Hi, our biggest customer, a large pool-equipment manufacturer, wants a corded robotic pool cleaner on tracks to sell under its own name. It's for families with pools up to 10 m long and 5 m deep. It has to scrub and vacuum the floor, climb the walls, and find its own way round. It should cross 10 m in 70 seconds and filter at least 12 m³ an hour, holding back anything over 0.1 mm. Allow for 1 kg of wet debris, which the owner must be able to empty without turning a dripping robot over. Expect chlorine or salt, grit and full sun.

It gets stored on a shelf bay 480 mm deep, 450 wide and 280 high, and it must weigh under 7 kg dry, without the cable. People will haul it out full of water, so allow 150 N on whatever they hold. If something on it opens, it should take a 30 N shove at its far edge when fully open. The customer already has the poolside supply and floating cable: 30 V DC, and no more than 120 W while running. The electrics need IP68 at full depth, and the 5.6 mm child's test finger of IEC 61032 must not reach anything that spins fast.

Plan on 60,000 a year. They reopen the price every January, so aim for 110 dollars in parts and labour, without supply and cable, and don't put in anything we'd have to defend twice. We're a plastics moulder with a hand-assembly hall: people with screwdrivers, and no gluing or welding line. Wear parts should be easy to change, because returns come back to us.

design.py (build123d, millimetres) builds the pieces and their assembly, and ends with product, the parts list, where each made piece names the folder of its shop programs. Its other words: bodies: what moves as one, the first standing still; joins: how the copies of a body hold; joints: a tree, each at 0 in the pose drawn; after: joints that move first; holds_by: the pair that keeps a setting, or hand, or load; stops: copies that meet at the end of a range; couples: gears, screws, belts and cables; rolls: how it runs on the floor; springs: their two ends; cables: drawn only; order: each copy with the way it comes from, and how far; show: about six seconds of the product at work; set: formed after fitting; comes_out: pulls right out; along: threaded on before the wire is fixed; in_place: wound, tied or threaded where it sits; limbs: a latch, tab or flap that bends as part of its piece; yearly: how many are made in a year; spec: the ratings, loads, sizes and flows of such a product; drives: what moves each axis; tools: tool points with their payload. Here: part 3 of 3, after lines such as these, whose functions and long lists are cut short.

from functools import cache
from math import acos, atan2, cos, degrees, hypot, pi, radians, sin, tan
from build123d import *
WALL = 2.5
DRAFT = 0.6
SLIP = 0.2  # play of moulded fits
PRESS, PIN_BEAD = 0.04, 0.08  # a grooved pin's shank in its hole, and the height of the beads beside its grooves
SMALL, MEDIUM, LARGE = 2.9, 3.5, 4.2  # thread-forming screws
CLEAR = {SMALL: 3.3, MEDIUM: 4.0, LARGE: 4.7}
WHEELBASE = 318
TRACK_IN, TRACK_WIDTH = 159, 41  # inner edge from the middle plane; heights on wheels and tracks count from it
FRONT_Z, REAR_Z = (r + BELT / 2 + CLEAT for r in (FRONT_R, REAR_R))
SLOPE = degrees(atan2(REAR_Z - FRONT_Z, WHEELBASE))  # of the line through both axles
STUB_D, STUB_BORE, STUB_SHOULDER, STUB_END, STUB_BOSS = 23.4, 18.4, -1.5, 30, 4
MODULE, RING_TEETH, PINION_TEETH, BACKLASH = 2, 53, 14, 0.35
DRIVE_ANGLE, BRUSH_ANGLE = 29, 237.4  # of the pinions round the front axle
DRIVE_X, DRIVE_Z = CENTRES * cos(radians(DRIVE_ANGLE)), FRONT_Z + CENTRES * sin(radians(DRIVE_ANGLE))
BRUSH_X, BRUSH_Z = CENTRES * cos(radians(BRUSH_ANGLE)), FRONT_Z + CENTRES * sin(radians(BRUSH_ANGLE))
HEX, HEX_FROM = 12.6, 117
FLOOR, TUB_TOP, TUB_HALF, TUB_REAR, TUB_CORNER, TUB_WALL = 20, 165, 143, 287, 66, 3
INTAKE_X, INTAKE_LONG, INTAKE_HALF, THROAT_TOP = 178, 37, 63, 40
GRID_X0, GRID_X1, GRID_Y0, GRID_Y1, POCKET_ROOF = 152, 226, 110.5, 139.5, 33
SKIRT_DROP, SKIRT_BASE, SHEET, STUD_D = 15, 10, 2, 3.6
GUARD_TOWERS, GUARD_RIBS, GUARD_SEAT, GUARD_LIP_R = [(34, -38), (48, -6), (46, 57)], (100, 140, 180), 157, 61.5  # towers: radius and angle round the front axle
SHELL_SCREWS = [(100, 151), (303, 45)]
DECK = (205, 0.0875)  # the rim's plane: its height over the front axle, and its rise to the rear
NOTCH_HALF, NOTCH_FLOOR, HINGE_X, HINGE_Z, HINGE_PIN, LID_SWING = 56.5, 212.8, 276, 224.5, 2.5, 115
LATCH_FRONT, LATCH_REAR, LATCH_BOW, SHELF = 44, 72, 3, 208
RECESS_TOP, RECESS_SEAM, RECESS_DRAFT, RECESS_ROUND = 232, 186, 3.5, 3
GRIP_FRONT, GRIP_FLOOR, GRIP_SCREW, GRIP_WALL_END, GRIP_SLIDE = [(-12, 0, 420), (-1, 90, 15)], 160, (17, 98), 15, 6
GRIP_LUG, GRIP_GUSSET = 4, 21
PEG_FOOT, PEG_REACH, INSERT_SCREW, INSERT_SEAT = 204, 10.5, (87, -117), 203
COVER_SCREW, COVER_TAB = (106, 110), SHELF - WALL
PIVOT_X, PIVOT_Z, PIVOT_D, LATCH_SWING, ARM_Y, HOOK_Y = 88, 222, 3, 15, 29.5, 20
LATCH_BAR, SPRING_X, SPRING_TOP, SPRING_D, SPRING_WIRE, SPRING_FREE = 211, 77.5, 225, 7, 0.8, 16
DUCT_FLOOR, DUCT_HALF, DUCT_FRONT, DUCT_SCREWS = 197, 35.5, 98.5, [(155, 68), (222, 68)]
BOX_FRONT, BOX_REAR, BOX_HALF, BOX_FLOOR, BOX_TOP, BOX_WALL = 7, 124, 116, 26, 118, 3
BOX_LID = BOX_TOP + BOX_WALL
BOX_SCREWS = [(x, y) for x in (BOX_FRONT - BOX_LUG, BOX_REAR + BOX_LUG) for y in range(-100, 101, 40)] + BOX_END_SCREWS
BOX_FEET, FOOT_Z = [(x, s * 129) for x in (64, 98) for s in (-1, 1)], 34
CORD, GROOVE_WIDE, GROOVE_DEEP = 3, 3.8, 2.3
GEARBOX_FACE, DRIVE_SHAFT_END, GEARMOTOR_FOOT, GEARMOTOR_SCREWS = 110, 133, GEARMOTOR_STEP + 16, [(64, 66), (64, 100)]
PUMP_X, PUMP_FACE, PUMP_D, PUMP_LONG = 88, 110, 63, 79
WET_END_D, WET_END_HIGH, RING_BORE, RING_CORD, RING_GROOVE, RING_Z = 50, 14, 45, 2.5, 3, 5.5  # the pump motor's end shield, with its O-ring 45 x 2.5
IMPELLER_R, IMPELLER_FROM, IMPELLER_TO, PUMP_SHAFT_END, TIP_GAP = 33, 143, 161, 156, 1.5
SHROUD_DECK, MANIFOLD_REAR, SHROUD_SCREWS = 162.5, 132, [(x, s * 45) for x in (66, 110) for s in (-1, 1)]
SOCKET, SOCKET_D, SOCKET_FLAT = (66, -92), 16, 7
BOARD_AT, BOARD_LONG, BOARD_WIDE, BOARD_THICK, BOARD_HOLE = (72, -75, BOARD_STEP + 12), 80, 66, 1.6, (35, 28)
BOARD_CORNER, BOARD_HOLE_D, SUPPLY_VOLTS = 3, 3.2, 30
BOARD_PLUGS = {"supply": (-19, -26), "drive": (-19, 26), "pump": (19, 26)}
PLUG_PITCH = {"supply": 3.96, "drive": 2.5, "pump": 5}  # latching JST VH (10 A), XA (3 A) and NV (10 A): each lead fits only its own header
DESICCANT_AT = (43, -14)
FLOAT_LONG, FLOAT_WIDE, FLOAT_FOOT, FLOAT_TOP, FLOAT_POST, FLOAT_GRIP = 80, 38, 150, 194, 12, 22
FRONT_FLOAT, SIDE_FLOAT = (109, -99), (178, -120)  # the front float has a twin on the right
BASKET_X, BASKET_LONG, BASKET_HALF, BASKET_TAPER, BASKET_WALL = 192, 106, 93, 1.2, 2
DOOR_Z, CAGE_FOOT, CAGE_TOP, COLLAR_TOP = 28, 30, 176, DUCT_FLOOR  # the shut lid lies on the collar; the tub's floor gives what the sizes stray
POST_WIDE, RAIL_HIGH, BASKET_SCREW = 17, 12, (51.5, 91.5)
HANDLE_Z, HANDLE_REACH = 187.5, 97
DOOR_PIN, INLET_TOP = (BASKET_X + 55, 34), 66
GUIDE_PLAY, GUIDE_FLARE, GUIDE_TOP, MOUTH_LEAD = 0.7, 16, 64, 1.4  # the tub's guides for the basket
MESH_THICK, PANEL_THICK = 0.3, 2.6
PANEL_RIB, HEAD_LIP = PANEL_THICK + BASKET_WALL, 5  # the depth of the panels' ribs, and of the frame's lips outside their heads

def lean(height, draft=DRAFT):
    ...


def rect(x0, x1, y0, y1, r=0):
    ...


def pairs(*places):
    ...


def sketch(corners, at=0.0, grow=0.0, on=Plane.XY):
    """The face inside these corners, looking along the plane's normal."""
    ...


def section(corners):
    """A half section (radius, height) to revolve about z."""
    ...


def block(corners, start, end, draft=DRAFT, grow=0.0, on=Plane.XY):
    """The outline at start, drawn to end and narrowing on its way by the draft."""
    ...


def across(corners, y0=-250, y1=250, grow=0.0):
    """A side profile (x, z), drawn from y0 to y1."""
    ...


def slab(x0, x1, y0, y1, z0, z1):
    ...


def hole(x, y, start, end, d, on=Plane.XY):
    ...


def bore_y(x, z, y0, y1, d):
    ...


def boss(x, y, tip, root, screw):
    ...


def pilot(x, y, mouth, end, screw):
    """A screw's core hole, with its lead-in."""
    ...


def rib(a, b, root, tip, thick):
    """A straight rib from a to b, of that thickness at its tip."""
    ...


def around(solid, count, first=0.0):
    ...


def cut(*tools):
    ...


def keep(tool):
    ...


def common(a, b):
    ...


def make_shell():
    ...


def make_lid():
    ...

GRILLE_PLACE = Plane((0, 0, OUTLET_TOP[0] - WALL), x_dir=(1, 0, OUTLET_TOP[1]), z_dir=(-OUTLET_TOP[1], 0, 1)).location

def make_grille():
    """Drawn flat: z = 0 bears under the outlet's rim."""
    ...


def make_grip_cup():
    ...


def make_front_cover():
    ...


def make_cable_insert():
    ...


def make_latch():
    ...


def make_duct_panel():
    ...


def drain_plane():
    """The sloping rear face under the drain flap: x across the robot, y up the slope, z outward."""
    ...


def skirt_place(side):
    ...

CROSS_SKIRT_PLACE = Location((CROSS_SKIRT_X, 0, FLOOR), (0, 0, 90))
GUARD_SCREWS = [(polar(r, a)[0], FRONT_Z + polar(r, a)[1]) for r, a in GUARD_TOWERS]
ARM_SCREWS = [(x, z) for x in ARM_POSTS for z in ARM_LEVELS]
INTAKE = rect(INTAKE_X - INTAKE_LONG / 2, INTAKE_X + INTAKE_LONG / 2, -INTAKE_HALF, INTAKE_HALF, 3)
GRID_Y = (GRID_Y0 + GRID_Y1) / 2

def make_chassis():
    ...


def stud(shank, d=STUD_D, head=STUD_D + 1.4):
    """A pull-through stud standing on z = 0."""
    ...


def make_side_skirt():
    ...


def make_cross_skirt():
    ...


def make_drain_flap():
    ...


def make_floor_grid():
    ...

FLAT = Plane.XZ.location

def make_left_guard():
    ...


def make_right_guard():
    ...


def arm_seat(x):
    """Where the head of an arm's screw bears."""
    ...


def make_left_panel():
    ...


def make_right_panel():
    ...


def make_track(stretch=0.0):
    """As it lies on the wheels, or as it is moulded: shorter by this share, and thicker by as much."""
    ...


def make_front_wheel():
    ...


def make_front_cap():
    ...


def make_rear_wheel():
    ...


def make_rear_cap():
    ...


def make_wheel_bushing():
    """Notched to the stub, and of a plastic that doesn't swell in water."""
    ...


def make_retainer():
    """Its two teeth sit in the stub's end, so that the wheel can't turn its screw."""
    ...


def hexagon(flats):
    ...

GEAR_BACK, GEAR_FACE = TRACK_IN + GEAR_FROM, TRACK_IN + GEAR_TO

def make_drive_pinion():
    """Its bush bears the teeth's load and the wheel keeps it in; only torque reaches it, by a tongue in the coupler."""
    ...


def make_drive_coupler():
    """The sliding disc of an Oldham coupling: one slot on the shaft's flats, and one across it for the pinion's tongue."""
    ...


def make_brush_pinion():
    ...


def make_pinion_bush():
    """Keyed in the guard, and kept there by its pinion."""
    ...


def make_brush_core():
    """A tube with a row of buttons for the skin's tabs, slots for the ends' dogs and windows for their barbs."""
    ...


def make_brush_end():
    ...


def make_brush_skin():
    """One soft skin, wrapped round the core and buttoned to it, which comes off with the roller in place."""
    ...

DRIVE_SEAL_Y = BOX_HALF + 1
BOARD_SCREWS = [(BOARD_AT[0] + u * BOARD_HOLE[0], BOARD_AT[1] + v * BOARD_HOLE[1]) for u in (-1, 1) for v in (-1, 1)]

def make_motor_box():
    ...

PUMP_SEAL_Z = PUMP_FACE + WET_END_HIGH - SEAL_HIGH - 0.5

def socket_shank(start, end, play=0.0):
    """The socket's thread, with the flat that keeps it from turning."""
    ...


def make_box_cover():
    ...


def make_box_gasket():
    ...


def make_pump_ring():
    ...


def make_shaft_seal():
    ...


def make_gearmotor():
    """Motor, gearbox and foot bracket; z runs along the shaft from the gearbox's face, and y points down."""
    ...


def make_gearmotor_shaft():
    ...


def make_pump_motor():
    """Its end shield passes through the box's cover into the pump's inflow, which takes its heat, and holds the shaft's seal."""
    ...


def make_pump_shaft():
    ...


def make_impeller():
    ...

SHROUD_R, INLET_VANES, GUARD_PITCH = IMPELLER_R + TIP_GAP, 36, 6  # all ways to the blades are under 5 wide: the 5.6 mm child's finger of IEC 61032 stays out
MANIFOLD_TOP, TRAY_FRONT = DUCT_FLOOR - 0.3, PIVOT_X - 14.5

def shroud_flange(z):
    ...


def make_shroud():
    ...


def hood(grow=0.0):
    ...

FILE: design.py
def make_manifold():
    with BuildPart() as manifold:
        add([shroud_flange(SHROUD_DECK + WALL), hood()])
        # walls up to the front cover's shelf, which keep the pump from drawing through the latch's windows
        tray, top = rect(TRAY_FRONT, DUCT_FRONT + 2, -DUCT_HALF - 1, DUCT_HALF + 1, 1.8), SHELF - WALL - 0.2
        walls = block(tray, top, SHROUD_DECK + 12, -DRAFT).cut(block(tray, top, SHROUD_DECK + 12, DRAFT, -1.4))
        add(walls.cut(slab(DUCT_FRONT - 1.8, 200, -50, 50, MANIFOLD_TOP, top + 1)))
        cut(hood(-WALL))
        add([rib((DUCT_FRONT + 2, k * GUARD_PITCH), (MANIFOLD_REAR - 1.5, k * GUARD_PITCH), MANIFOLD_TOP, MANIFOLD_TOP - 6, 1.2) for k in range(-5, 6)])  # finger guard
    return manifold.part

def make_float():
    with BuildPart() as foam:
        extrude(sketch(rect(-FLOAT_WIDE / 2, FLOAT_WIDE / 2, -FLOAT_LONG / 2, FLOAT_LONG / 2, 6)), FLOAT_TOP - FLOAT_FOOT)
        Hole(FLOAT_POST / 2 - 0.4)
    return foam.part


def make_cable_socket():
    """Two-pole IP68 panel socket with an M16 x 1.5 thread; z = 0 is its flange's seat on the gasket."""
    with BuildPart() as socket:
        revolve(section([(0, 0), (11.5, 0), (11.5, 3.5), (9.5, 3.5), (9.5, 17), (7, 17), (7, 5), (0, 5)]), Axis.Z)
        add(socket_shank(-15, 0))
        add([hole(x, 0, a, b, 2.4) for x in (-3, 3) for a, b in ((4, 14), (-20, -14))] + [slab(-1, 1, 5.5, 8, 4, 16)])
    return socket.part


def make_socket_gasket():
    with BuildPart() as gasket:
        revolve(section(rect(SOCKET_D / 2, 11.5, 0, 1.5)), Axis.Z)
    return gasket.part


def make_socket_nut():
    with BuildPart() as nut:
        extrude(sketch(hexagon(22)), 5)
        Hole(SOCKET_D / 2)
    return nut.part


def make_control_board():
    with BuildPart() as board:
        with BuildSketch():
            RectangleRounded(BOARD_LONG, BOARD_WIDE, BOARD_CORNER)
            with GridLocations(2 * BOARD_HOLE[0], 2 * BOARD_HOLE[1], 2, 2):
                Circle(BOARD_HOLE_D / 2, mode=Mode.SUBTRACT)
        extrude(amount=BOARD_THICK)
    return board.part


def make_desiccant():
    with BuildPart() as bag:
        Box(20.3, 36, 28, align=(Align.CENTER, Align.CENTER, Align.MIN))
        fillet(bag.edges(), 4)
    return bag.part


# ================================================================ filter basket
BASKET_PLAN = rect(BASKET_X - BASKET_LONG / 2, BASKET_X + BASKET_LONG / 2, -BASKET_HALF, BASKET_HALF, 9)
BASKET_SCREWS = pairs((BASKET_X - BASKET_SCREW[0], BASKET_SCREW[1]), (BASKET_X + BASKET_SCREW[0], BASKET_SCREW[1]))
CAGE_HIGH = CAGE_TOP - CAGE_FOOT
CAGE_LEAN = lean(CAGE_HIGH, BASKET_TAPER)
CAGE_SILL = CAGE_FOOT + WALL
FRAME_TOP = CAGE_TOP + WALL
COLLAR = rect(BASKET_X - 48.5, BASKET_X + 48.5, -87, 87, 4)
CLASP_X, CLASP_CATCH = BASKET_X - BASKET_LONG / 2 + CAGE_LEAN, CAGE_FOOT + 16


def cage_body(grow=0.0, past=0.0):
    return block(BASKET_PLAN, CAGE_TOP + past, CAGE_FOOT - past, BASKET_TAPER, grow + lean(past, BASKET_TAPER))


def panel_half(long):
    """Half the width of a mesh panel at its foot."""
    return (BASKET_HALF if long else BASKET_LONG / 2) - CAGE_LEAN - 10.5


def cage_windows():
    windows = []
    for half, on, middle in ((BASKET_HALF, Plane.YZ, 0), (BASKET_LONG / 2, Plane.XZ, BASKET_X)):
        top, foot = half - POST_WIDE, half - POST_WIDE - CAGE_LEAN
        corners = [(middle - foot, CAGE_FOOT + RAIL_HIGH, 3), (middle + foot, CAGE_FOOT + RAIL_HIGH, 3), (middle + top, CAGE_TOP + 1), (middle - top, CAGE_TOP + 1)]
        windows.append(block(corners, -300, 300, 0, on=on))
    return windows


def door_pin_bores(d, y0, y1):
    return [bore_y(*DOOR_PIN, s * y0, s * y1, d) for s in (-1, 1)]


def make_basket_cage():
    with BuildPart() as cage:
        add(cage_body())
        add([boss(x, y, CAGE_TOP - 11, CAGE_TOP, SMALL) for x, y in BASKET_SCREWS])
        cut(common(cage_body(-BASKET_WALL, 1), slab(0, 400, -200, 200, CAGE_SILL, 200)), *cage_windows())
        # sill with a groove for the panels
        lip = -CAGE_LEAN - BASKET_WALL - PANEL_THICK - 0.25
        add(block(BASKET_PLAN, CAGE_SILL, CAGE_SILL + 3, 0, lip))
        cut(block(BASKET_PLAN, CAGE_SILL + 4, CAGE_FOOT - 1, 1, lip - 1.6))
        stops = [rib((BASKET_X + s * (BASKET_LONG / 2 - CAGE_LEAN - 1), y), (BASKET_X + s * (BASKET_LONG / 2 + lip - 0.5), y), CAGE_SILL, CAGE_SILL + 10, 1.4)
                 for s, y in pairs((-1, panel_half(True) + 1.2), (1, panel_half(True) + 1.2))]
        stops += [rib((BASKET_X + x, s * (BASKET_HALF - CAGE_LEAN - 1)), (BASKET_X + x, s * (BASKET_HALF + lip - 0.5)), CAGE_SILL, CAGE_SILL + 10, 1.4)
                  for s, x in pairs((-1, panel_half(False) + 1.2), (1, panel_half(False) + 1.2))]
        add(stops)
        # hinge eyes, and the nose for the door's clasp
        x, z = DOOR_PIN
        add([across([(x - 6, z - 4), (x + 3, z - 4, 2.5), (x + 3, z + 3.5, 2.5), (x - 6, z + 3.5)], s * 60, s * 64).cut(cage_body(-1, 1)) for s in (-1, 1)])
        add(across([(CLASP_X + 1, CAGE_FOOT + 5), (CLASP_X - 1.8, CAGE_FOOT + 9), (CLASP_X - 1.8, CAGE_FOOT + 10), (CLASP_X + 1, CAGE_FOOT + 10)], -5, 5))
        cut(*(pilot(x, y, CAGE_TOP, CAGE_TOP - 9, SMALL) for x, y in BASKET_SCREWS), *door_pin_bores(2.5 - PRESS, 58, 66))
    return cage.part


def handle_pin_bores(d, x0, x1):
    return [hole(0, HANDLE_Z, BASKET_X + s * x0, BASKET_X + s * x1, d, Plane.YZ) for s in (-1, 1)]


def make_basket_frame():
    with BuildPart() as frame:
        extrude(sketch(rect(BASKET_X - 58, BASKET_X + 58, -98, 98, 5), CAGE_TOP), WALL)
        add(block(COLLAR, FRAME_TOP, COLLAR_TOP))
        # lip behind the panels' heads
        lip = -BASKET_WALL - PANEL_THICK - 0.25
        add(block(BASKET_PLAN, CAGE_TOP, CAGE_TOP - 4, 2, lip))
        cut(block(COLLAR, COLLAR_TOP + 1, CAGE_TOP - 5, DRAFT, -1.9))
        # lips in the cage's windows, against which the flow presses the panels' heads
        x, y, post = BASKET_LONG / 2, BASKET_HALF, POST_WIDE + 0.5
        for plan in (rect(x - BASKET_WALL, x, post - y, y - post), rect(post - x, x - post, y - BASKET_WALL, y)):
            add([Pos(BASKET_X, 0) * head_lip for head_lip in around(block(plan, CAGE_TOP, CAGE_TOP - HEAD_LIP, 4), 2)])
        add([rib((BASKET_X + s * 43.5, 0), (BASKET_X + s * 47, 0), CAGE_TOP - 3.9, HANDLE_Z + 4, 5.4) for s in (-1, 1)])  # seats of the handle's pins
        cut(*(hole(x, y, CAGE_TOP - 1, FRAME_TOP + 1, CLEAR[SMALL]) for x, y in BASKET_SCREWS), *handle_pin_bores(3 - PRESS, 40, 60))
    return frame.part


def handle_flutes(out):
    """Two flutes along the outside of each leg."""
    flutes = [rect(14 - HANDLE_REACH, -7, z - 1, z + 1, 0.9) for z in (HANDLE_Z - 2.3, HANDLE_Z + 2.3)]
    return [block(flute, BASKET_X + s * 52, BASKET_X + s * out, -DRAFT, on=Plane.YZ) for flute in flutes for s in (-1, 1)]


def make_basket_handle():
    path = rect(BASKET_X - 53, BASKET_X + 53, -HANDLE_REACH, 40, 12)
    with BuildPart() as handle:
        add(block(path, HANDLE_Z - 5.5, HANDLE_Z + 5.5))
        cut(block(path, HANDLE_Z + 6, HANDLE_Z - 6, DRAFT, -3.6))
        keep(block([(-120, HANDLE_Z - 5.5), (5.5, HANDLE_Z - 5.5, 5.4), (5.5, HANDLE_Z + 5.5, 5.4), (-120, HANDLE_Z + 5.5)], 100, 300, 0, on=Plane.YZ))
        cut(*handle_pin_bores(3 + SLIP, 40, 60), *handle_flutes(54))
    return handle.part


def inlet(grow=0.0, past=0.0):
    """The throat that stands over the chassis's intake."""
    return block(INTAKE, DOOR_Z - past, INLET_TOP + past, 2, WALL + 0.2 + grow)


INLET_STUD_X, INLET_STUDS = INTAKE_X - INTAKE_LONG / 2 + 3.5, (-45, 0, 45)


def make_basket_door():
    """Its throat stands over the intake."""
    x, z = DOOR_PIN
    with BuildPart() as door:
        extrude(sketch(BASKET_PLAN, DOOR_Z, -CAGE_LEAN), CAGE_FOOT - DOOR_Z)
        add(inlet(BASKET_WALL))
        cut(common(inlet(0, 0.5), slab(0, 400, -99, 99, 0, INLET_TOP - WALL)), block(INTAKE, DOOR_Z, DOOR_Z + 1.9, 40, WALL + 0.2 + MOUTH_LEAD))
        cut(block(rect(INLET_STUD_X + 5, INTAKE_X + INTAKE_LONG / 2, -INTAKE_HALF + 1, INTAKE_HALF - 1, 3), INLET_TOP - 3, INLET_TOP + 1, 0))
        add([rib((INLET_STUD_X - 5.5, y), (INTAKE_X + INTAKE_LONG / 2 + 2, y), INLET_TOP, INLET_TOP - 14, 1.6) for y in (-22, 22)])
        cut(*(hole(INLET_STUD_X, y, INLET_TOP - 3, INLET_TOP + 1, STUD_D + SLIP) for y in INLET_STUDS))
        eye = across([(x - 8, DOOR_Z), (x + 3.2, DOOR_Z), (x + 3, z + 3, 2.9), (x - 3.3, z + 3, 2.9), (x - 3.5, CAGE_FOOT - 0.2), (x - 8, CAGE_FOOT - 0.2)])
        add([common(eye, rib((x - 9, s * 65.8), (x + 4, s * 65.8), DOOR_Z, z + 4, 2.8)) for s in (-1, 1)])
        # clasp: a strap with a window that springs over the cage's nose
        strap = block(rect(CLASP_X - 2.4, CLASP_X - 0.6, -9, 9), DOOR_Z, CLASP_CATCH).fuse(slab(CLASP_X - 2, CLASP_X + 1, -8.8, 8.8, DOOR_Z, CAGE_FOOT - 0.2))
        add(strap.cut(clasp_window()))
        cut(*door_pin_bores(2.5 + SLIP, 62, 70))
    return door.part


def clasp_window():
    return block(rect(CLASP_X - 3, CLASP_X, -5.5, 5.5), DOOR_Z - 1, CAGE_FOOT + 10.1)


def make_inlet_flap():
    """The inflow lifts it, and it falls shut when the pump stops."""
    with BuildPart() as flap:
        extrude(sketch(rect(-4, INTAKE_LONG - 0.5, -INTAKE_HALF - 2, INTAKE_HALF + 2, 3)), 1.2)
        with Locations(*(Location((0, y, 0), (180, 0, 0)) for y in INLET_STUDS)):
            add(stud(WALL + 0.05))
    return flap.part


PANEL_HIGH = CAGE_TOP - CAGE_SILL - 0.3


def panel_outline(long):
    half = panel_half(long)
    return [(-half, 0, 2), (half, 0, 2), (half + CAGE_LEAN, PANEL_HIGH, 2), (-half - CAGE_LEAN, PANEL_HIGH, 2)]


def mesh(long):
    with BuildPart() as sheet:
        extrude(sketch(panel_outline(long), 0, -3), MESH_THICK)
    return sheet.part


def mesh_frame(long):
    """A ribbed frame, moulded onto its mesh; z = 0 is the side that faces the debris."""
    half = panel_half(long) - 4
    ribs = [((0, 4), (0, PANEL_HIGH - 4)), ((-half, PANEL_HIGH / 2), (half, PANEL_HIGH / 2))]
    ribs += [((s * half, 6), (-s * half, PANEL_HIGH - 6)) for s in (-1, 1) if long]
    with BuildPart() as frame:
        extrude(sketch(panel_outline(long)), PANEL_THICK)
        extrude(sketch(panel_outline(long), 0, -9), PANEL_THICK, mode=Mode.SUBTRACT)
        add([rib(a, b, 0, PANEL_RIB, 2.6) for a, b in ribs])
        # the ribs stand proud only in the cage's window, clear of its rail and posts and of the frame's lip
        window = Pos(0, 1.5) * block(panel_outline(long), PANEL_THICK, PANEL_RIB + 1, DRAFT, -8.5)
        cut(block(panel_outline(long), PANEL_THICK, PANEL_RIB + 1, 0).cut(window))
        add([hole(s * half / 2, PANEL_HIGH - 9, 0, PANEL_THICK, 15) for s in (-1, 1)])
        cut(mesh(long))
    return frame.part


def make_long_mesh():
    return mesh(True)


def make_short_mesh():
    return mesh(False)


def make_long_mesh_frame():
    return mesh_frame(True)


def make_short_mesh_frame():
    return mesh_frame(False)


# ================================================================ standard parts
def screw(d, long, head, high, point):
    with BuildPart() as part:
        revolve(section([(0, -long), (d / 10 if point > 1 else d / 2 - point, -long), (d / 2, point - long), (d / 2, 0), (head / 2, 0), (head / 2, 0.55 * high), (head / 3, high), (0, high)]), Axis.Z)
        cut(*around(slab(-head / 4, head / 4, -0.4, 0.4, high / 2, high + 1), 4)[:2])
    return part.part


def make_small_screw():
    return screw(SMALL, 9.5, 5.5, 2.4, 0.8 * SMALL)


def make_shell_screw():
    return screw(SMALL, 13, 5.5, 2.4, 0.8 * SMALL)


def make_short_screw():
    return screw(MEDIUM, 10, 6.6, 2.9, 0.8 * MEDIUM)


def make_medium_screw():
    return screw(MEDIUM, 13, 6.6, 2.9, 0.8 * MEDIUM)


def make_long_screw():
    return screw(MEDIUM, 16, 6.6, 2.9, 0.8 * MEDIUM)


def make_longest_screw():
    return screw(MEDIUM, 19, 6.6, 2.9, 0.8 * MEDIUM)


def make_large_screw():
    return screw(LARGE, 13, 8, 3.5, 0.8 * LARGE)


def make_shaft_screw():
    return screw(3, 10, 5.6, 2.4, 0.35)


def grooved_pin(d, long, grooved):
    """Three taper grooves at the end z = 0 throw up beads, which bite into the plastic."""
    r, edge = d / 2, d / 10
    with BuildPart() as pin:
        Cylinder(r, long, align=(Align.CENTER, Align.CENTER, Align.MIN))
        chamfer(pin.edges().filter_by(GeomType.CIRCLE), edge)
        add(around(across([(r - edge, 2 * edge), (r + PIN_BEAD, 4 * edge), (r + PIN_BEAD, grooved / 2), (r - edge, grooved)], -edge, edge), 3))
    return pin.part


def make_lid_pin():
    return grooved_pin(HINGE_PIN, 26, 9)


def make_latch_pin():
    return grooved_pin(PIVOT_D, 70, 6)


def make_door_pin():
    return grooved_pin(2.5, 8, 5)


def make_handle_pin():
    return grooved_pin(3, 10, 6)


SPRING_FITTED = SPRING_TOP - LATCH_BAR - WALL


def make_latch_spring():
    with BuildPart() as spring:
        revolve(section(rect(SPRING_D / 2 - SPRING_WIRE, SPRING_D / 2, 0, SPRING_FITTED)), Axis.Z)
    return spring.part


# ================================================================ places
SIDES = (-1, 1)  # left, right
UP, DOWN = (0, 0, 1), (0, 0, -1)


def axis_y(x, y, z, side, angle=0.0):
    """A place whose z points out to that side, turned by angle from the robot's +x toward its +z."""
    return Plane((x, side * y, z), x_dir=(cos(radians(angle)), 0, sin(radians(angle))), z_dir=(0, side, 0)).location


def pointing(at, way):
    return Plane(at, z_dir=way).location


def front_axle(side, lift=0.0, angle=SLOPE):
    return axis_y(0, TRACK_IN + lift, FRONT_Z, side, angle)


def rear_axle(side, lift=0.0, angle=SLOPE):
    return axis_y(WHEELBASE, TRACK_IN + lift, REAR_Z, side, angle)


def meshed(angle):
    """How a pinion at that angle round the front axle is turned, to mesh with the ring gear."""
    return angle - (angle - SLOPE) * RING_TEETH / PINION_TEETH


def brush_axis(side, y=0.0):
    """The brush rests on two rows of fins."""
    return axis_y(BRUSH_X, y, BRUSH_Z, side, meshed(BRUSH_ANGLE) + 2 * 360 / PINION_TEETH)


def drive_axis(y=0.0):
    return axis_y(DRIVE_X, y, DRIVE_Z, 1, meshed(DRIVE_ANGLE))


def panel_place(way, long):
    """A mesh panel against the inside of the cage's wall on that side."""
    way, tilt = Vector(*way), radians(BASKET_TAPER)
    reach = (BASKET_LONG / 2 if long else BASKET_HALF) - lean(CAGE_TOP - CAGE_SILL, BASKET_TAPER) - BASKET_WALL - PANEL_THICK - 0.05
    return Plane(Vector(BASKET_X, 0, CAGE_SILL + 0.15) + way * reach, x_dir=Vector(*UP).cross(way), z_dir=way * cos(tilt) - Vector(*UP) * sin(tilt)).location


AXLES = [(axle, side) for axle in (front_axle, rear_axle) for side in SIDES]
PANEL_PLACES = [panel_place((s, 0, 0), True) for s in SIDES] + [panel_place((0, s, 0), False) for s in SIDES]
SOCKET_SEAT = BOX_LID + 1.25

if __name__ == "__main__":
    track, front_wheel, front_cap, rear_wheel, rear_cap = make_track(), make_front_wheel(), make_front_cap(), make_rear_wheel(), make_rear_cap()
    bushing, retainer, bush, brush_pinion, brush_end = make_wheel_bushing(), make_retainer(), make_pinion_bush(), make_brush_pinion(), make_brush_end()
    side_skirt, grid, seal, foam = make_side_skirt(), make_floor_grid(), make_shaft_seal(), make_float()
    long_panel, long_mesh, short_panel, short_mesh = make_long_mesh_frame(), make_long_mesh(), make_short_mesh_frame(), make_short_mesh()
    small, short, medium, long, longest, large = make_small_screw(), make_short_screw(), make_medium_screw(), make_long_screw(), make_longest_screw(), make_large_screw()
    shell_screw, lid_pin, door_pin, handle_pin = make_shell_screw(), make_lid_pin(), make_door_pin(), make_handle_pin()
    assembly = Compound(children=[
        Location() * make_chassis(),  # Chassis-1
        *[skirt_place(s) * side_skirt for s in SIDES],  # Side skirt
        CROSS_SKIRT_PLACE * make_cross_skirt(),  # Cross skirt-1
        drain_plane().location * make_drain_flap(),  # Drain flap-1
        *[Pos((GRID_X0 + GRID_X1) / 2, s * GRID_Y, FLOOR) * grid for s in SIDES],  # Floor grid
        FLAT * make_left_guard(),  # Left guard-1
        FLAT * make_right_guard(),  # Right guard-1
        *[axis_y(x, GUARD_SEAT + WALL, z, s) * long for s in SIDES for x, z in GUARD_SCREWS],  # Guard screw
        FLAT * make_left_panel(),  # Left panel-1
        FLAT * make_right_panel(),  # Right panel-1
        *[axis_y(x, arm_seat(x), z, s) * longest for s in SIDES for x, z in ARM_SCREWS],  # Panel screw
        Location() * make_shell(),  # Shell-1
        *[pointing((x, y, TUB_TOP - WALL), DOWN) * shell_screw for x, y in pairs(*SHELL_SCREWS)],  # Shell screw
        Location() * make_front_cover(),  # Front cover-1
        Location() * make_cable_insert(),  # Cable insert-1
        pointing((*INSERT_SCREW, INSERT_SEAT - WALL), DOWN) * shell_screw,  # Insert screw-1
        *[Pos(x, y, COVER_TAB + WALL) * short for x, y in pairs(COVER_SCREW)],  # Cover screw
        Location() * make_grip_cup(),  # Grip cup-1
        *[pointing((x, y, RECESS_SEAM - GRIP_LUG), DOWN) * longest for x, y in pairs(GRIP_SCREW)],  # Grip screw
        Location() * make_lid(),  # Lid-1
        GRILLE_PLACE * make_grille(),  # Grille-1
        Location() * make_duct_panel(),  # Duct panel-1
        *[pointing((x, y, DUCT_FLOOR), DOWN) * medium for x, y in pairs(*DUCT_SCREWS)],  # Duct screw
        *[axis_y(HINGE_X, -NOTCH_HALF - 9, HINGE_Z, -s) * lid_pin for s in SIDES],  # Lid pin
        Location() * make_latch(),  # Latch-1
        axis_y(PIVOT_X, -35, PIVOT_Z, 1) * make_latch_pin(),  # Latch pin-1
        Pos(SPRING_X, 0, LATCH_BAR + WALL) * make_latch_spring(),  # Latch spring-1
        *[front_axle(s) * track for s in SIDES],  # Track
        *[front_axle(s) * front_wheel for s in SIDES],  # Front wheel
        *[front_axle(s) * front_cap for s in SIDES],  # Front cap
        *[rear_axle(s) * rear_wheel for s in SIDES],  # Rear wheel
        *[rear_axle(s) * rear_cap for s in SIDES],  # Rear cap
        *[axle(s, 0, 0) * bushing for axle, s in AXLES],  # Wheel bushing
        *[axle(s, 0, 0) * retainer for axle, s in AXLES],  # Retainer
        *[axle(s, STUB_BOSS + WALL) * large for axle, s in AXLES],  # Wheel screw
        *[place * bush for place in (*(axis_y(BRUSH_X, 0, BRUSH_Z, s) for s in SIDES), axis_y(DRIVE_X, 0, DRIVE_Z, 1))],  # Pinion bush
        brush_axis(1) * make_brush_core(),  # Brush core-1
        brush_axis(1) * make_brush_skin(),  # Brush skin-1
        *[brush_axis(s) * brush_end for s in SIDES],  # Brush end
        *[brush_axis(s) * brush_pinion for s in SIDES],  # Brush pinion
        *[brush_axis(s, HEX_FROM + WALL) * medium for s in SIDES],  # Brush screw
        drive_axis() * make_drive_pinion(),  # Drive pinion-1
        drive_axis() * make_drive_coupler(),  # Drive coupler-1
        Pos(PUMP_X, 0, PUMP_SHAFT_END + WALL) * make_shaft_screw(),  # Shaft screw-1
        Location() * make_motor_box(),  # Motor box-1
        *[Pos(x, y, FOOT_Z + 3.08) * medium for x, y in BOX_FEET],  # Foot screw
        Location() * make_box_cover(),  # Box cover-1
        Pos(0, 0, BOX_TOP - GROOVE_DEEP + CORD / 2) * make_box_gasket(),  # Box gasket-1
        *[Pos(x, y, BOX_LID) * long for x, y in BOX_SCREWS],  # Box screw
        *[place * seal for place in (drive_axis(DRIVE_SEAL_Y), Pos(PUMP_X, 0, PUMP_SEAL_Z))],  # Shaft seal
        axis_y(DRIVE_X, GEARBOX_FACE, DRIVE_Z, 1) * make_gearmotor(),  # Gearmotor-1
        drive_axis(GEARBOX_FACE) * make_gearmotor_shaft(),  # Gearmotor shaft-1
        *[Pos(x, y, GEARMOTOR_FOOT + 2) * medium for x, y in GEARMOTOR_SCREWS],  # Gearmotor screw
        Pos(PUMP_X, 0, PUMP_FACE) * make_pump_motor(),  # Pump motor-1
        Pos(PUMP_X, 0, PUMP_FACE) * make_pump_shaft(),  # Pump shaft-1
        Pos(PUMP_X, 0, PUMP_FACE + RING_Z) * make_pump_ring(),  # Pump ring-1
        *[pointing((x, y, PUMP_FACE - 3), DOWN) * long for x, y in SHROUD_SCREWS],  # Pump screw
        Pos(PUMP_X, 0, IMPELLER_FROM) * make_impeller(),  # Impeller-1
        Location() * make_shroud(),  # Shroud-1
        Location() * make_manifold(),  # Manifold-1
        *[Pos(x, y, SHROUD_DECK + 2 * WALL) * long for x, y in SHROUD_SCREWS],  # Manifold screw
        *[Location((*spot, FLOAT_FOOT), (0, 0, turn)) * foam for spot, turn in ((FRONT_FLOAT, 0), (SIDE_FLOAT, 90), (pairs(FRONT_FLOAT)[0], 0))],  # Float
        Pos(*SOCKET, SOCKET_SEAT) * make_cable_socket(),  # Cable socket-1
        Pos(*SOCKET, BOX_LID) * make_socket_gasket(),  # Socket gasket-1
        Pos(*SOCKET, BOX_TOP - 5) * make_socket_nut(),  # Socket nut-1
        Pos(*BOARD_AT) * make_control_board(),  # Control board-1
        *[Pos(x, y, BOARD_AT[2] + BOARD_THICK) * small for x, y in BOARD_SCREWS],  # Board screw
        Pos(*DESICCANT_AT, BOX_FLOOR + BOX_WALL) * make_desiccant(),  # Desiccant-1
        Location() * make_basket_cage(),  # Basket cage-1
        Location() * make_basket_frame(),  # Basket frame-1
        *[Pos(x, y, FRAME_TOP) * small for x, y in BASKET_SCREWS],  # Basket screw
        Location() * make_basket_handle(),  # Basket handle-1
        *[pointing((BASKET_X + s * 43.2, 0, HANDLE_Z), (s, 0, 0)) * handle_pin for s in SIDES],  # Handle pin
        Location() * make_basket_door(),  # Basket door-1
        *[axis_y(DOOR_PIN[0], 59.5, DOOR_PIN[1], s) * door_pin for s in SIDES],  # Door pin
        Pos(INLET_STUD_X, 0, INLET_TOP) * make_inlet_flap(),  # Inlet flap-1
        *[place * long_panel for place in PANEL_PLACES[:2]],  # Long mesh frame
        *[place * long_mesh for place in PANEL_PLACES[:2]],  # Long mesh
        *[place * short_panel for place in PANEL_PLACES[2:]],  # Short mesh frame
        *[place * short_mesh for place in PANEL_PLACES[2:]],  # Short mesh
    ])


# ================================================================ product
DARK, GREY, LIGHT, TEAL, WHITE, BLACK, RUBBER = (f"{c} plastic" for c in ("#3d4047", "#585b61", "#c2c2c5", "#38c3d4", "#f0f0ee", "#1b1b1d", "#b4b5b1"))
STEEL, ACETAL = "stainless steel 316", "acetal (POM)"
MOULDED = {
    "Chassis": ("ABS", DARK), "Left guard": ("ABS", DARK), "Right guard": ("ABS", DARK), "Left panel": ("ABS", DARK), "Right panel": ("ABS", DARK), "Floor grid": ("ABS", DARK),
    "Side skirt": ("TPE", BLACK), "Cross skirt": ("TPE", BLACK), "Drain flap": ("TPE", BLACK), "Inlet flap": ("TPE", WHITE),
    "Shell": ("ASA", GREY), "Front cover": ("ASA", LIGHT), "Cable insert": ("ASA", LIGHT), "Grip cup": ("ASA", LIGHT), "Lid": ("ASA", LIGHT), "Grille": ("ASA", LIGHT), "Duct panel": ("ABS", LIGHT),
    "Latch": (ACETAL, TEAL), "Front wheel": (ACETAL, TEAL), "Front cap": ("ASA", TEAL), "Rear wheel": (ACETAL, TEAL), "Rear cap": ("ASA", TEAL),
    "Wheel bushing": ("HDPE", WHITE), "Retainer": ("ABS", LIGHT), "Pinion bush": ("HDPE", BLACK), "Brush pinion": (ACETAL, WHITE), "Drive pinion": (ACETAL, WHITE),
    "Drive coupler": (ACETAL, BLACK), "Brush core": ("PP", DARK), "Brush end": ("PP", DARK), "Brush skin": ("TPE", RUBBER),
    "Motor box": ("PP-GF30", BLACK), "Box cover": ("PP-GF30", BLACK), "Impeller": ("PP-GF30", WHITE), "Shroud": ("ABS", BLACK), "Manifold": ("ABS", BLACK),
    "Basket cage": ("PP", BLACK), "Basket frame": ("PP", WHITE), "Basket handle": ("PP", WHITE), "Basket door": ("PP", WHITE),
    "Long mesh frame": ("PP", BLACK), "Short mesh frame": ("PP", BLACK), "Float": ("foam", BLACK)}
STANDARD = {
    "TAPPING 2.9x9.5": ["Board screw", "Basket screw"],
    "TAPPING 2.9x13": ["Shell screw", "Insert screw"],
    "TAPPING 3.5x10": ["Cover screw"],
    "TAPPING 3.5x13": ["Duct screw", "Brush screw", "Foot screw", "Gearmotor screw"],
    "TAPPING 3.5x16": ["Guard screw", "Box screw", "Pump screw", "Manifold screw"],
    "TAPPING 3.5x19": ["Grip screw"],
    "TAPPING 4.2x13": ["Wheel screw"],
    "ISO7045 M3x10": ["Shaft screw"],  # bought with a locking patch on its thread
    **{f"grooved pin {size}, stainless, taper grooves at one end": [name] for name, size in (("Lid pin", "2.5 x 26"), ("Latch pin", "3 x 70"), ("Door pin", "2.5 x 8"), ("Handle pin", "3 x 10"))}}
GEARMOTOR = "geared DC motor 24 V 10 W, 30:1, 100 rpm, with foot bracket"
PUMP_MOTOR = "DC pump motor 24 V 70 W, 2800 rpm, ball bearings, stainless wet-end flange, with thermal cut-out"
SOCKET_UNIT = "two-pole keyed IP68 panel socket M16 with a flat, 30 V 10 A"


def folder(name):
    return name.lower().replace(" ", "_")


def thread(male, d, pitch, start, end):
    return [{"male": male, "d": d, "pitch": pitch, "from": [0, 0, start], "to": [0, 0, end]}]


def copies(name, *numbers):
    return [f"{name}-{k}" for k in (numbers if len(numbers) > 1 else range(1, numbers[0] + 1))]


def put(names, way=UP, travel=60, **more):
    return {"put": [names] if isinstance(names, str) else names, "from": list(way), "travel": travel, **more}


def hinge(name, on, at, axis=(0, 1, 0), **more):
    return {"name": name, "type": "hinge", "on": on, "moves": name, "at": list(at), "axis": list(axis), **more}


def side_steps(n, side):
    """Wheels and track of one side."""
    out = (0, side, 0)
    # The endless track is stretched open over the wheels' flanges.
    return [put([f"Wheel bushing-{n}", f"Wheel bushing-{n + 2}"], out), put([f"Front wheel-{n}", f"Rear wheel-{n}"], out), {"put": [f"Track-{n}"], "in_place": "opened"},
            put([f"Retainer-{n}", f"Retainer-{n + 2}"], out), put([f"Wheel screw-{n}", f"Wheel screw-{n + 2}"], out), put([f"Front cap-{n}", f"Rear cap-{n}"], out)]


def wires(start, way, plug, d):
    """The two leads from an electric part, by the points of their way, to its plug on the board."""
    x, y, z = BOARD_AT[0] + BOARD_PLUGS[plug][0], BOARD_AT[1] + BOARD_PLUGS[plug][1], BOARD_AT[2] + BOARD_THICK
    return [{"d": d, "finish": f"{colour} rubber", "through": [["frame", *start(s)], *(["frame", [at[0] + 2.5 * s, *at[1:]], list(heading)] for at, heading in way),
                                                               *(["frame", [x + s * PLUG_PITCH[plug] / 2, y, z + high], list(DOWN)] for high in (12, 0.5))]}
            for s, colour in zip(SIDES, ("red", "black") if plug == "supply" else ("black", "red"))]


LEFT, RIGHT, FRONT, REAR = (0, -1, 0), (0, 1, 0), (-1, 0, 0), (1, 0, 0)
MESHES = [(f"{size} mesh frame-{n}", f"{size} mesh-{n}") for size in ("Long", "Short") for n in (1, 2)]
BASKET_LIFT = 310  # high enough for its door to swing open

product = {
    "name": "Tracked robotic pool cleaner",
    "yearly": 60000,

    "pieces": {
        **{name: {"folder": folder(name), "material": material, "finish": finish} for name, (material, finish) in MOULDED.items()},
        **{name: {"bought": size, "material": STEEL, "finish": "stainless steel"} for size, names in STANDARD.items() for name in names},
        "Track": {"folder": "track", "material": "TPU", "finish": RUBBER, "set": True},  # moulded short, and stretched to its length as it is fitted
        "Panel screw": {"bought": "TAPPING 3.5x19", "material": STEEL, "finish": "blackened steel"},
        "Latch spring": {"folder": "latch_spring", "material": "stainless steel 304", "finish": "stainless steel"},
        "Control board": {"folder": "control_board", "material": "FR4", "finish": "green plastic"},
        "Gearmotor": {"bought": GEARMOTOR, "material": "steel", "finish": "zinc steel", "grams": 640},
        "Gearmotor shaft": {"bought": GEARMOTOR, "material": STEEL, "finish": "stainless steel", "grams": 14},
        "Pump motor": {"bought": PUMP_MOTOR, "material": "steel", "finish": "blackened steel", "grams": 1150},
        "Pump shaft": {"bought": PUMP_MOTOR, "material": STEEL, "finish": "stainless steel", "grams": 23,
                       "threads": thread(False, 3, 0.5, PUMP_SHAFT_END - PUMP_FACE, PUMP_SHAFT_END - PUMP_FACE - 9)},
        "Shaft seal": {"bought": "twin-lip shaft seal 8 x 16 x 5, NBR", "material": "rubber NBR", "finish": "black rubber", "grams": 1.5},
        "Box gasket": {"bought": "O-ring 215 x 3, EPDM 50 Shore A", "material": "rubber EPDM", "finish": "black rubber", "grams": 6},
        "Pump ring": {"bought": f"ORING {RING_BORE}x{RING_CORD}", "material": "rubber EPDM", "finish": "black rubber"},
        "Cable socket": {"bought": SOCKET_UNIT, "material": "PA6", "finish": BLACK, "grams": 14, "threads": thread(True, SOCKET_D, 1.5, 0, -15)},
        "Socket nut": {"bought": "lock nut M16 x 1.5, PA6", "material": "PA6", "finish": BLACK, "grams": 1.5, "threads": thread(False, SOCKET_D, 1.5, 0, 5)},
        "Socket gasket": {"bought": "flat sealing washer 16 x 23 x 1.5, EPDM", "material": "rubber EPDM", "finish": "black rubber", "grams": 0.4},
        "Desiccant": {"bought": "silica gel sachet 15 g", "material": "felt", "finish": "#c9a877 paint", "grams": 15},  # beads in a soft paper bag, which is stuffed into its pocket
        "Long mesh": {"bought": "woven polyester filter mesh, 70 micron, 153 x 137", "material": "PET", "finish": WHITE, "grams": 2},
        "Short mesh": {"bought": "woven polyester filter mesh, 70 micron, 73 x 137", "material": "PET", "finish": WHITE, "grams": 1}},
    "bodies": {
        "frame": ["Chassis-1"],
        "drive": ["Gearmotor shaft-1", "Drive coupler-1", "Drive pinion-1"],
        "left front wheel": ["Front wheel-1", "Front cap-1"], "right front wheel": ["Front wheel-2", "Front cap-2"],
        "left rear wheel": ["Rear wheel-1", "Rear cap-1"], "right rear wheel": ["Rear wheel-2", "Rear cap-2"],
        "brush": ["Brush core-1", "Brush skin-1", *copies("Brush end", 2), *copies("Brush pinion", 2), *copies("Brush screw", 2)],
        "impeller": ["Pump shaft-1", "Impeller-1", "Shaft screw-1"],
        "lid": ["Lid-1", "Grille-1", "Duct panel-1", *copies("Duct screw", 4), "Latch pin-1", "Latch spring-1"],
        "latch": ["Latch-1"],
        "basket": ["Basket cage-1", "Basket frame-1", *copies("Basket screw", 4), *copies("Handle pin", 2), *copies("Door pin", 2), *(name for pair in MESHES for name in pair)],
        "basket handle": ["Basket handle-1"],
        "basket door": ["Basket door-1", "Inlet flap-1"]},
    "joins": [
        *([name, "Chassis-1", "snap"] for name in (*copies("Side skirt", 2), "Cross skirt-1", "Drain flap-1", *copies("Floor grid", 2))),
        *([f"{end} cap-{n}", f"{end} wheel-{n}", "snap"] for end in ("Front", "Rear") for n in (1, 2)),
        ["Shaft seal-1", "Motor box-1", "press"], ["Shaft seal-2", "Pump motor-1", "press"], ["Desiccant-1", "Motor box-1", "press"],
        ["Float-1", "Box cover-1", "press"], ["Float-2", "Chassis-1", "press"], ["Float-3", "Box cover-1", "press"], ["Brush skin-1", "Brush core-1", "snap"],
        ["Latch pin-1", "Lid-1", "press"], ["Inlet flap-1", "Basket door-1", "snap"], *([name, "Brush core-1", "snap"] for name in copies("Brush end", 2)),
        *([f"{piece}-{n}", seat, "press"] for piece, seat in (("Lid pin", "Shell-1"), ("Door pin", "Basket cage-1"), ("Handle pin", "Basket frame-1")) for n in (1, 2)),
        *([frame, sheet, "overmould"] for frame, sheet in MESHES)],
    "joints": [
        hinge("drive", "frame", (DRIVE_X, GEAR_BACK, DRIVE_Z)),
        *(hinge(f"{name} front wheel", "frame", (0, s * (TRACK_IN + 15), FRONT_Z)) for name, s in zip(("left", "right"), SIDES)),
        *(hinge(f"{name} rear wheel", "frame", (WHEELBASE, s * (TRACK_IN + 15), REAR_Z)) for name, s in zip(("left", "right"), SIDES)),
        hinge("brush", "frame", (BRUSH_X, 0, BRUSH_Z)),
        hinge("impeller", "frame", (PUMP_X, 0, IMPELLER_FROM), UP),
        hinge("lid", "frame", (HINGE_X, 0, HINGE_Z), range=[0, LID_SWING], after={"latch": LATCH_SWING}, holds_by=["Latch-1", "Front cover-1"]),
        hinge("latch", "lid", (PIVOT_X, 0, PIVOT_Z), range=[0, LATCH_SWING]),
        {"name": "basket", "type": "slide", "on": "frame", "moves": "basket", "at": [INTAKE_X, 0, DOOR_Z], "axis": list(UP), "range": [0, BASKET_LIFT], "comes_out": True, "holds_by": "hand",
         "after": {"latch": LATCH_SWING, "lid": LID_SWING}},
        hinge("basket handle", "basket", (BASKET_X, 0, HANDLE_Z), FRONT, range=[0, 178], after={"latch": LATCH_SWING, "lid": LID_SWING}, holds_by="hand"),
        hinge("basket door", "basket", (DOOR_PIN[0], 0, DOOR_PIN[1]), LEFT, range=[0, 90], holds_by=["Basket door-1", "Basket cage-1"],
              after={"latch": LATCH_SWING, "lid": LID_SWING, "basket": BASKET_LIFT, "clasp": 10})],
    "limbs": [{"name": "clasp", "of": "Basket door-1", "box": [[CLASP_X - 4, -10, CAGE_FOOT + 0.5], [CLASP_X, 10, CLASP_CATCH + 1]], "at": [CLASP_X - 1.5, 0, CAGE_FOOT + 0.5],
               "axis": list(LEFT), "range": [0, 10]},
              {"name": "inlet flap", "of": "Inlet flap-1", "box": [[4, -70, -1], [40, 70, 2]], "at": [INLET_STUD_X + 4, 0, INLET_TOP + 1.2], "axis": list(LEFT), "range": [0, 60]},
              {"name": "drain flap", "of": "Drain flap-1", "box": [[-90, 0, -1], [90, 39, 6]], "at": list(drain_plane().from_local_coords((0, 39, SHEET))),
               "axis": list(LEFT), "range": [0, 30]}],
    # The wheels roll on the tracks, and the tracks on the floor
    "rolls": {"along": list(FRONT), "wheels": [["left front wheel", "Front wheel-1"], ["right front wheel", "Front wheel-2"]], "driven_by": "right front wheel"},
    "stops": [
        {"joint": "lid", "at": 0, "between": ["Lid-1", "Shell-1"]}, {"joint": "lid", "at": LID_SWING, "between": ["Lid-1", "Shell-1"]},
        {"joint": "latch", "at": 0, "between": ["Latch-1", "Lid-1"]}, {"joint": "latch", "at": LATCH_SWING, "between": ["Latch-1", "Lid-1"]},
        {"joint": "basket", "at": 0, "between": ["Basket door-1", "Chassis-1"]}, {"joint": "basket door", "at": 0, "between": ["Basket door-1", "Basket cage-1"]}],
    "couples": [
        {"follows": "right front wheel", "drive": "drive", "ratio": PINION_TEETH / RING_TEETH, "between": ["Front wheel-2", "Drive pinion-1"]},
        {"follows": "brush", "drive": "right front wheel", "ratio": RING_TEETH / PINION_TEETH, "between": ["Brush pinion-2", "Front wheel-2"]},
        {"follows": "left front wheel", "drive": "brush", "ratio": PINION_TEETH / RING_TEETH, "between": ["Front wheel-1", "Brush pinion-1"]},
        *({"follows": f"{name} rear wheel", "drive": f"{name} front wheel", "between": [f"Rear wheel-{n}", f"Front wheel-{n}"], "belt": f"Track-{n}"} for name, n in (("left", 1), ("right", 2)))],
    "springs": [{"copy": "Latch spring-1", "from": ["latch", [SPRING_X, 0, LATCH_BAR + WALL]], "to": ["lid", [SPRING_X, 0, SPRING_TOP]]}],
    "drives": [{"joint": "drive", "by": ["Gearmotor-1", "Gearmotor shaft-1"], "rated": 1.0, "peak": 1.7, "speed": 600},
               {"joint": "impeller", "by": ["Pump motor-1", "Pump shaft-1"], "rated": 0.22, "peak": 0.5, "speed": 16800}],
    # Supply: 30 V DC, 3.7 A running, from the poolside box (left out; its button stops both drives, and it trips at 6 A) through the keyed socket to J1,
    # a quick 5 A fuse and a transistor that blocks a reversed supply.
    # 5 V, 20 mA from the regulator on the board: controller and accelerometer. That tells floor from wall, nose up or down; at 70 C on the controller's own sensor both motors stop.
    # Gearmotor: 24 V by pulse width from J2 and a bridge with a shunt, 0.8 A running and 1.4 A at the bridge's limit, which spares the gears. A second at that limit reverses it; a jam both ways stops it.
    # Pump motor: 24 V by pulse width, 3.8 A, from J3 and a transistor with a shunt. The controller holds it to 8 A as it starts, and stops it when its low current shows that it runs in air.
    # Its 27 W of loss leave through the wet end shield (0.6 W/K) and the box (0.3 W/K): its case stays near 60 C. Its own cut-out opens if the transistor fails shut. No brakes, encoders or fans.
    # Supply and pump leads are 1 mm2, with a loop that lets the cover be lifted to unplug them; the gearmotor's are 0.5 mm2.
    # The supply cable is left out; it brings its plug, and the collared grommet that shuts the cover's hole and takes its pull.
    "cables": [
        *wires(lambda s: ([SOCKET[0] + 3 * s, SOCKET[1], SOCKET_SEAT - 20], list(DOWN)),
               [((66, -83, 94), RIGHT), ((68, -63, 92), RIGHT), ((68, -56, 99), UP), ((66, -63, 106), LEFT), ((54, -90, 103), LEFT)], "supply", 2.2),
        *wires(lambda s: ([DRIVE_X + 13 * s, GEARBOX_FACE - 106, DRIVE_Z], list(LEFT)), [((50, -38, 99), LEFT)], "drive", 1.8),
        *wires(lambda s: ([PUMP_X + 5 * s, -PUMP_D / 2 - 4, PUMP_FACE - PUMP_LONG + 12.4], [0, -0.1, 1]),
               [((88, -37, 88), UP), ((89, -54, 105), LEFT), ((90, -82, 107), LEFT), ((91, -89, 100), DOWN), ((91, -82, 93), RIGHT), ((91, -58, 97), RIGHT)], "pump", 2.2)],
    "order": [
        put("Chassis-1"),
        put([*copies("Side skirt", 2), "Cross skirt-1", *copies("Floor grid", 2)], DOWN, 30), put("Drain flap-1", tuple(drain_plane().z_dir), 30),
        {"group": "pump motor", "steps": [put(["Pump motor-1", "Pump shaft-1"]), put("Shaft seal-2"), put("Pump ring-1")]},
        {"group": "box top", "steps": [
            put("Box cover-1"), put("Socket gasket-1"), put("Cable socket-1"), put("Socket nut-1", DOWN), put("@pump motor", DOWN), put(copies("Pump screw", 4), DOWN, 90)]},
        {"group": "motor unit", "steps": [
            put("Motor box-1"), {"put": ["Gearmotor-1", "Gearmotor shaft-1"], "path": [[0, -22, 0], [0, 0, 100]]}, put(copies("Gearmotor screw", 2), UP, 100), put("Shaft seal-1", RIGHT),
            put(["Control board-1", "Desiccant-1"], UP, 100), put(copies("Board screw", 4), UP, 100), put("Box gasket-1"), put("@box top", UP, 100), put(copies("Box screw", len(BOX_SCREWS))),
            put("Impeller-1"), put("Shaft screw-1"), put("Shroud-1"), put("Manifold-1"), put(copies("Manifold screw", 4)), put("Drive coupler-1", RIGHT, 20)]},
        put("@motor unit", UP, 150), put(copies("Foot screw", 4), UP, 140), put(copies("Float", 3), UP, 70),
        put("Shell-1", UP, 150), put(copies("Shell screw", 4), DOWN, 150),
        put("Left panel-1", LEFT), put("Right panel-1", RIGHT), put(copies("Panel screw", 1, 2, 3, 4), LEFT), put(copies("Panel screw", 5, 6, 7, 8), RIGHT),
        put("Left guard-1", LEFT), put("Right guard-1", RIGHT), put(copies("Guard screw", 1, 2, 3), LEFT), put(copies("Guard screw", 4, 5, 6), RIGHT),
        put("Pinion bush-1", LEFT), put(copies("Pinion bush", 2, 3), RIGHT),
        {"group": "brush roller", "steps": [put("Brush core-1"), put("Brush end-1", LEFT), put("Brush end-2", RIGHT), {"put": ["Brush skin-1"], "in_place": "wound"}]},
        put("@brush roller", (-0.6, 0, -0.8), 100), put("Brush pinion-1", LEFT, 80), put(["Brush pinion-2", "Drive pinion-1"], RIGHT, 80),
        put("Brush screw-1", LEFT, 90), put("Brush screw-2", RIGHT, 90),
        *side_steps(1, -1), *side_steps(2, 1),
        {"group": "front cover", "steps": [put("Front cover-1"), put(["Cable insert-1", "Grip cup-1"], DOWN), put([*copies("Grip screw", 2), "Insert screw-1"], DOWN)]},
        {"put": ["@front cover"], "path": [[GRIP_SLIDE, 0, GRIP_SLIDE * DECK[1]], [0, 0, 100]]}, put(copies("Cover screw", 2), UP, 80),
        *({"group": frame, "steps": [put(sheet), put(frame, tuple(place.z_axis.direction), 20)]} for (frame, sheet), place in zip(MESHES, PANEL_PLACES)),
        {"group": "door", "steps": [put("Basket door-1"), put("Inlet flap-1")]},
        {"group": "filter", "steps": [
            put("Basket cage-1"), *(put(f"@{frame}", tuple(place.y_axis.direction), 160) for (frame, _), place in zip(MESHES, PANEL_PLACES)),
            put("Basket frame-1"), put(copies("Basket screw", 4)), put("Basket handle-1"), put("Handle pin-1", FRONT, 20), put("Handle pin-2", REAR, 20),
            put("@door", DOWN), put("Door pin-1", LEFT, 40), put("Door pin-2", RIGHT, 40)]},
        put("@filter", UP, BASKET_LIFT),
        {"group": "lid", "steps": [
            put("Lid-1"), put("Grille-1", DOWN), put("Duct panel-1", DOWN), put(copies("Duct screw", 4), DOWN), put("Latch spring-1", DOWN), put("Latch-1", DOWN),
            put("Latch pin-1", LEFT, 110)]},
        # The latch swings aside on its ramps as the lid comes down
        put("@lid", UP, 70), put("Lid pin-1", LEFT), put("Lid pin-2", RIGHT)],
    "show": [
        {"move": {"drive": -720, "impeller": 3600, "inlet flap": 60}, "seconds": 1.4, "steady": True}, {"move": {"drive": 0, "impeller": 7200}, "seconds": 1.4, "steady": True},
        {"move": {"latch": LATCH_SWING, "inlet flap": 0}, "seconds": 0.4}, {"move": {"lid": LID_SWING}, "seconds": 1}, {"move": {"basket handle": 90}, "seconds": 0.5},
        {"move": {"basket": 215}, "seconds": 1.3}],
    "tools": [{"on": "Basket door-1", "at": [BASKET_X, 0, INLET_TOP], "payload_kg": 1}],  # wet debris
    "spec": {"size": [426, 400, 250], "grams": 6260, "volts": SUPPLY_VOLTS, "watts": 120, "ip": 68,
             "loads": [{"on": "Front cover-1", "newtons": 150, "way": list(UP), "at": [6, 0, RECESS_SEAM]},  # lifted out full of water
                       {"joint": "lid", "newtons": 30},  # at its tip; more tips the robot over
                       {"joint": "drive", "newton_metres": 1.7}]},
}
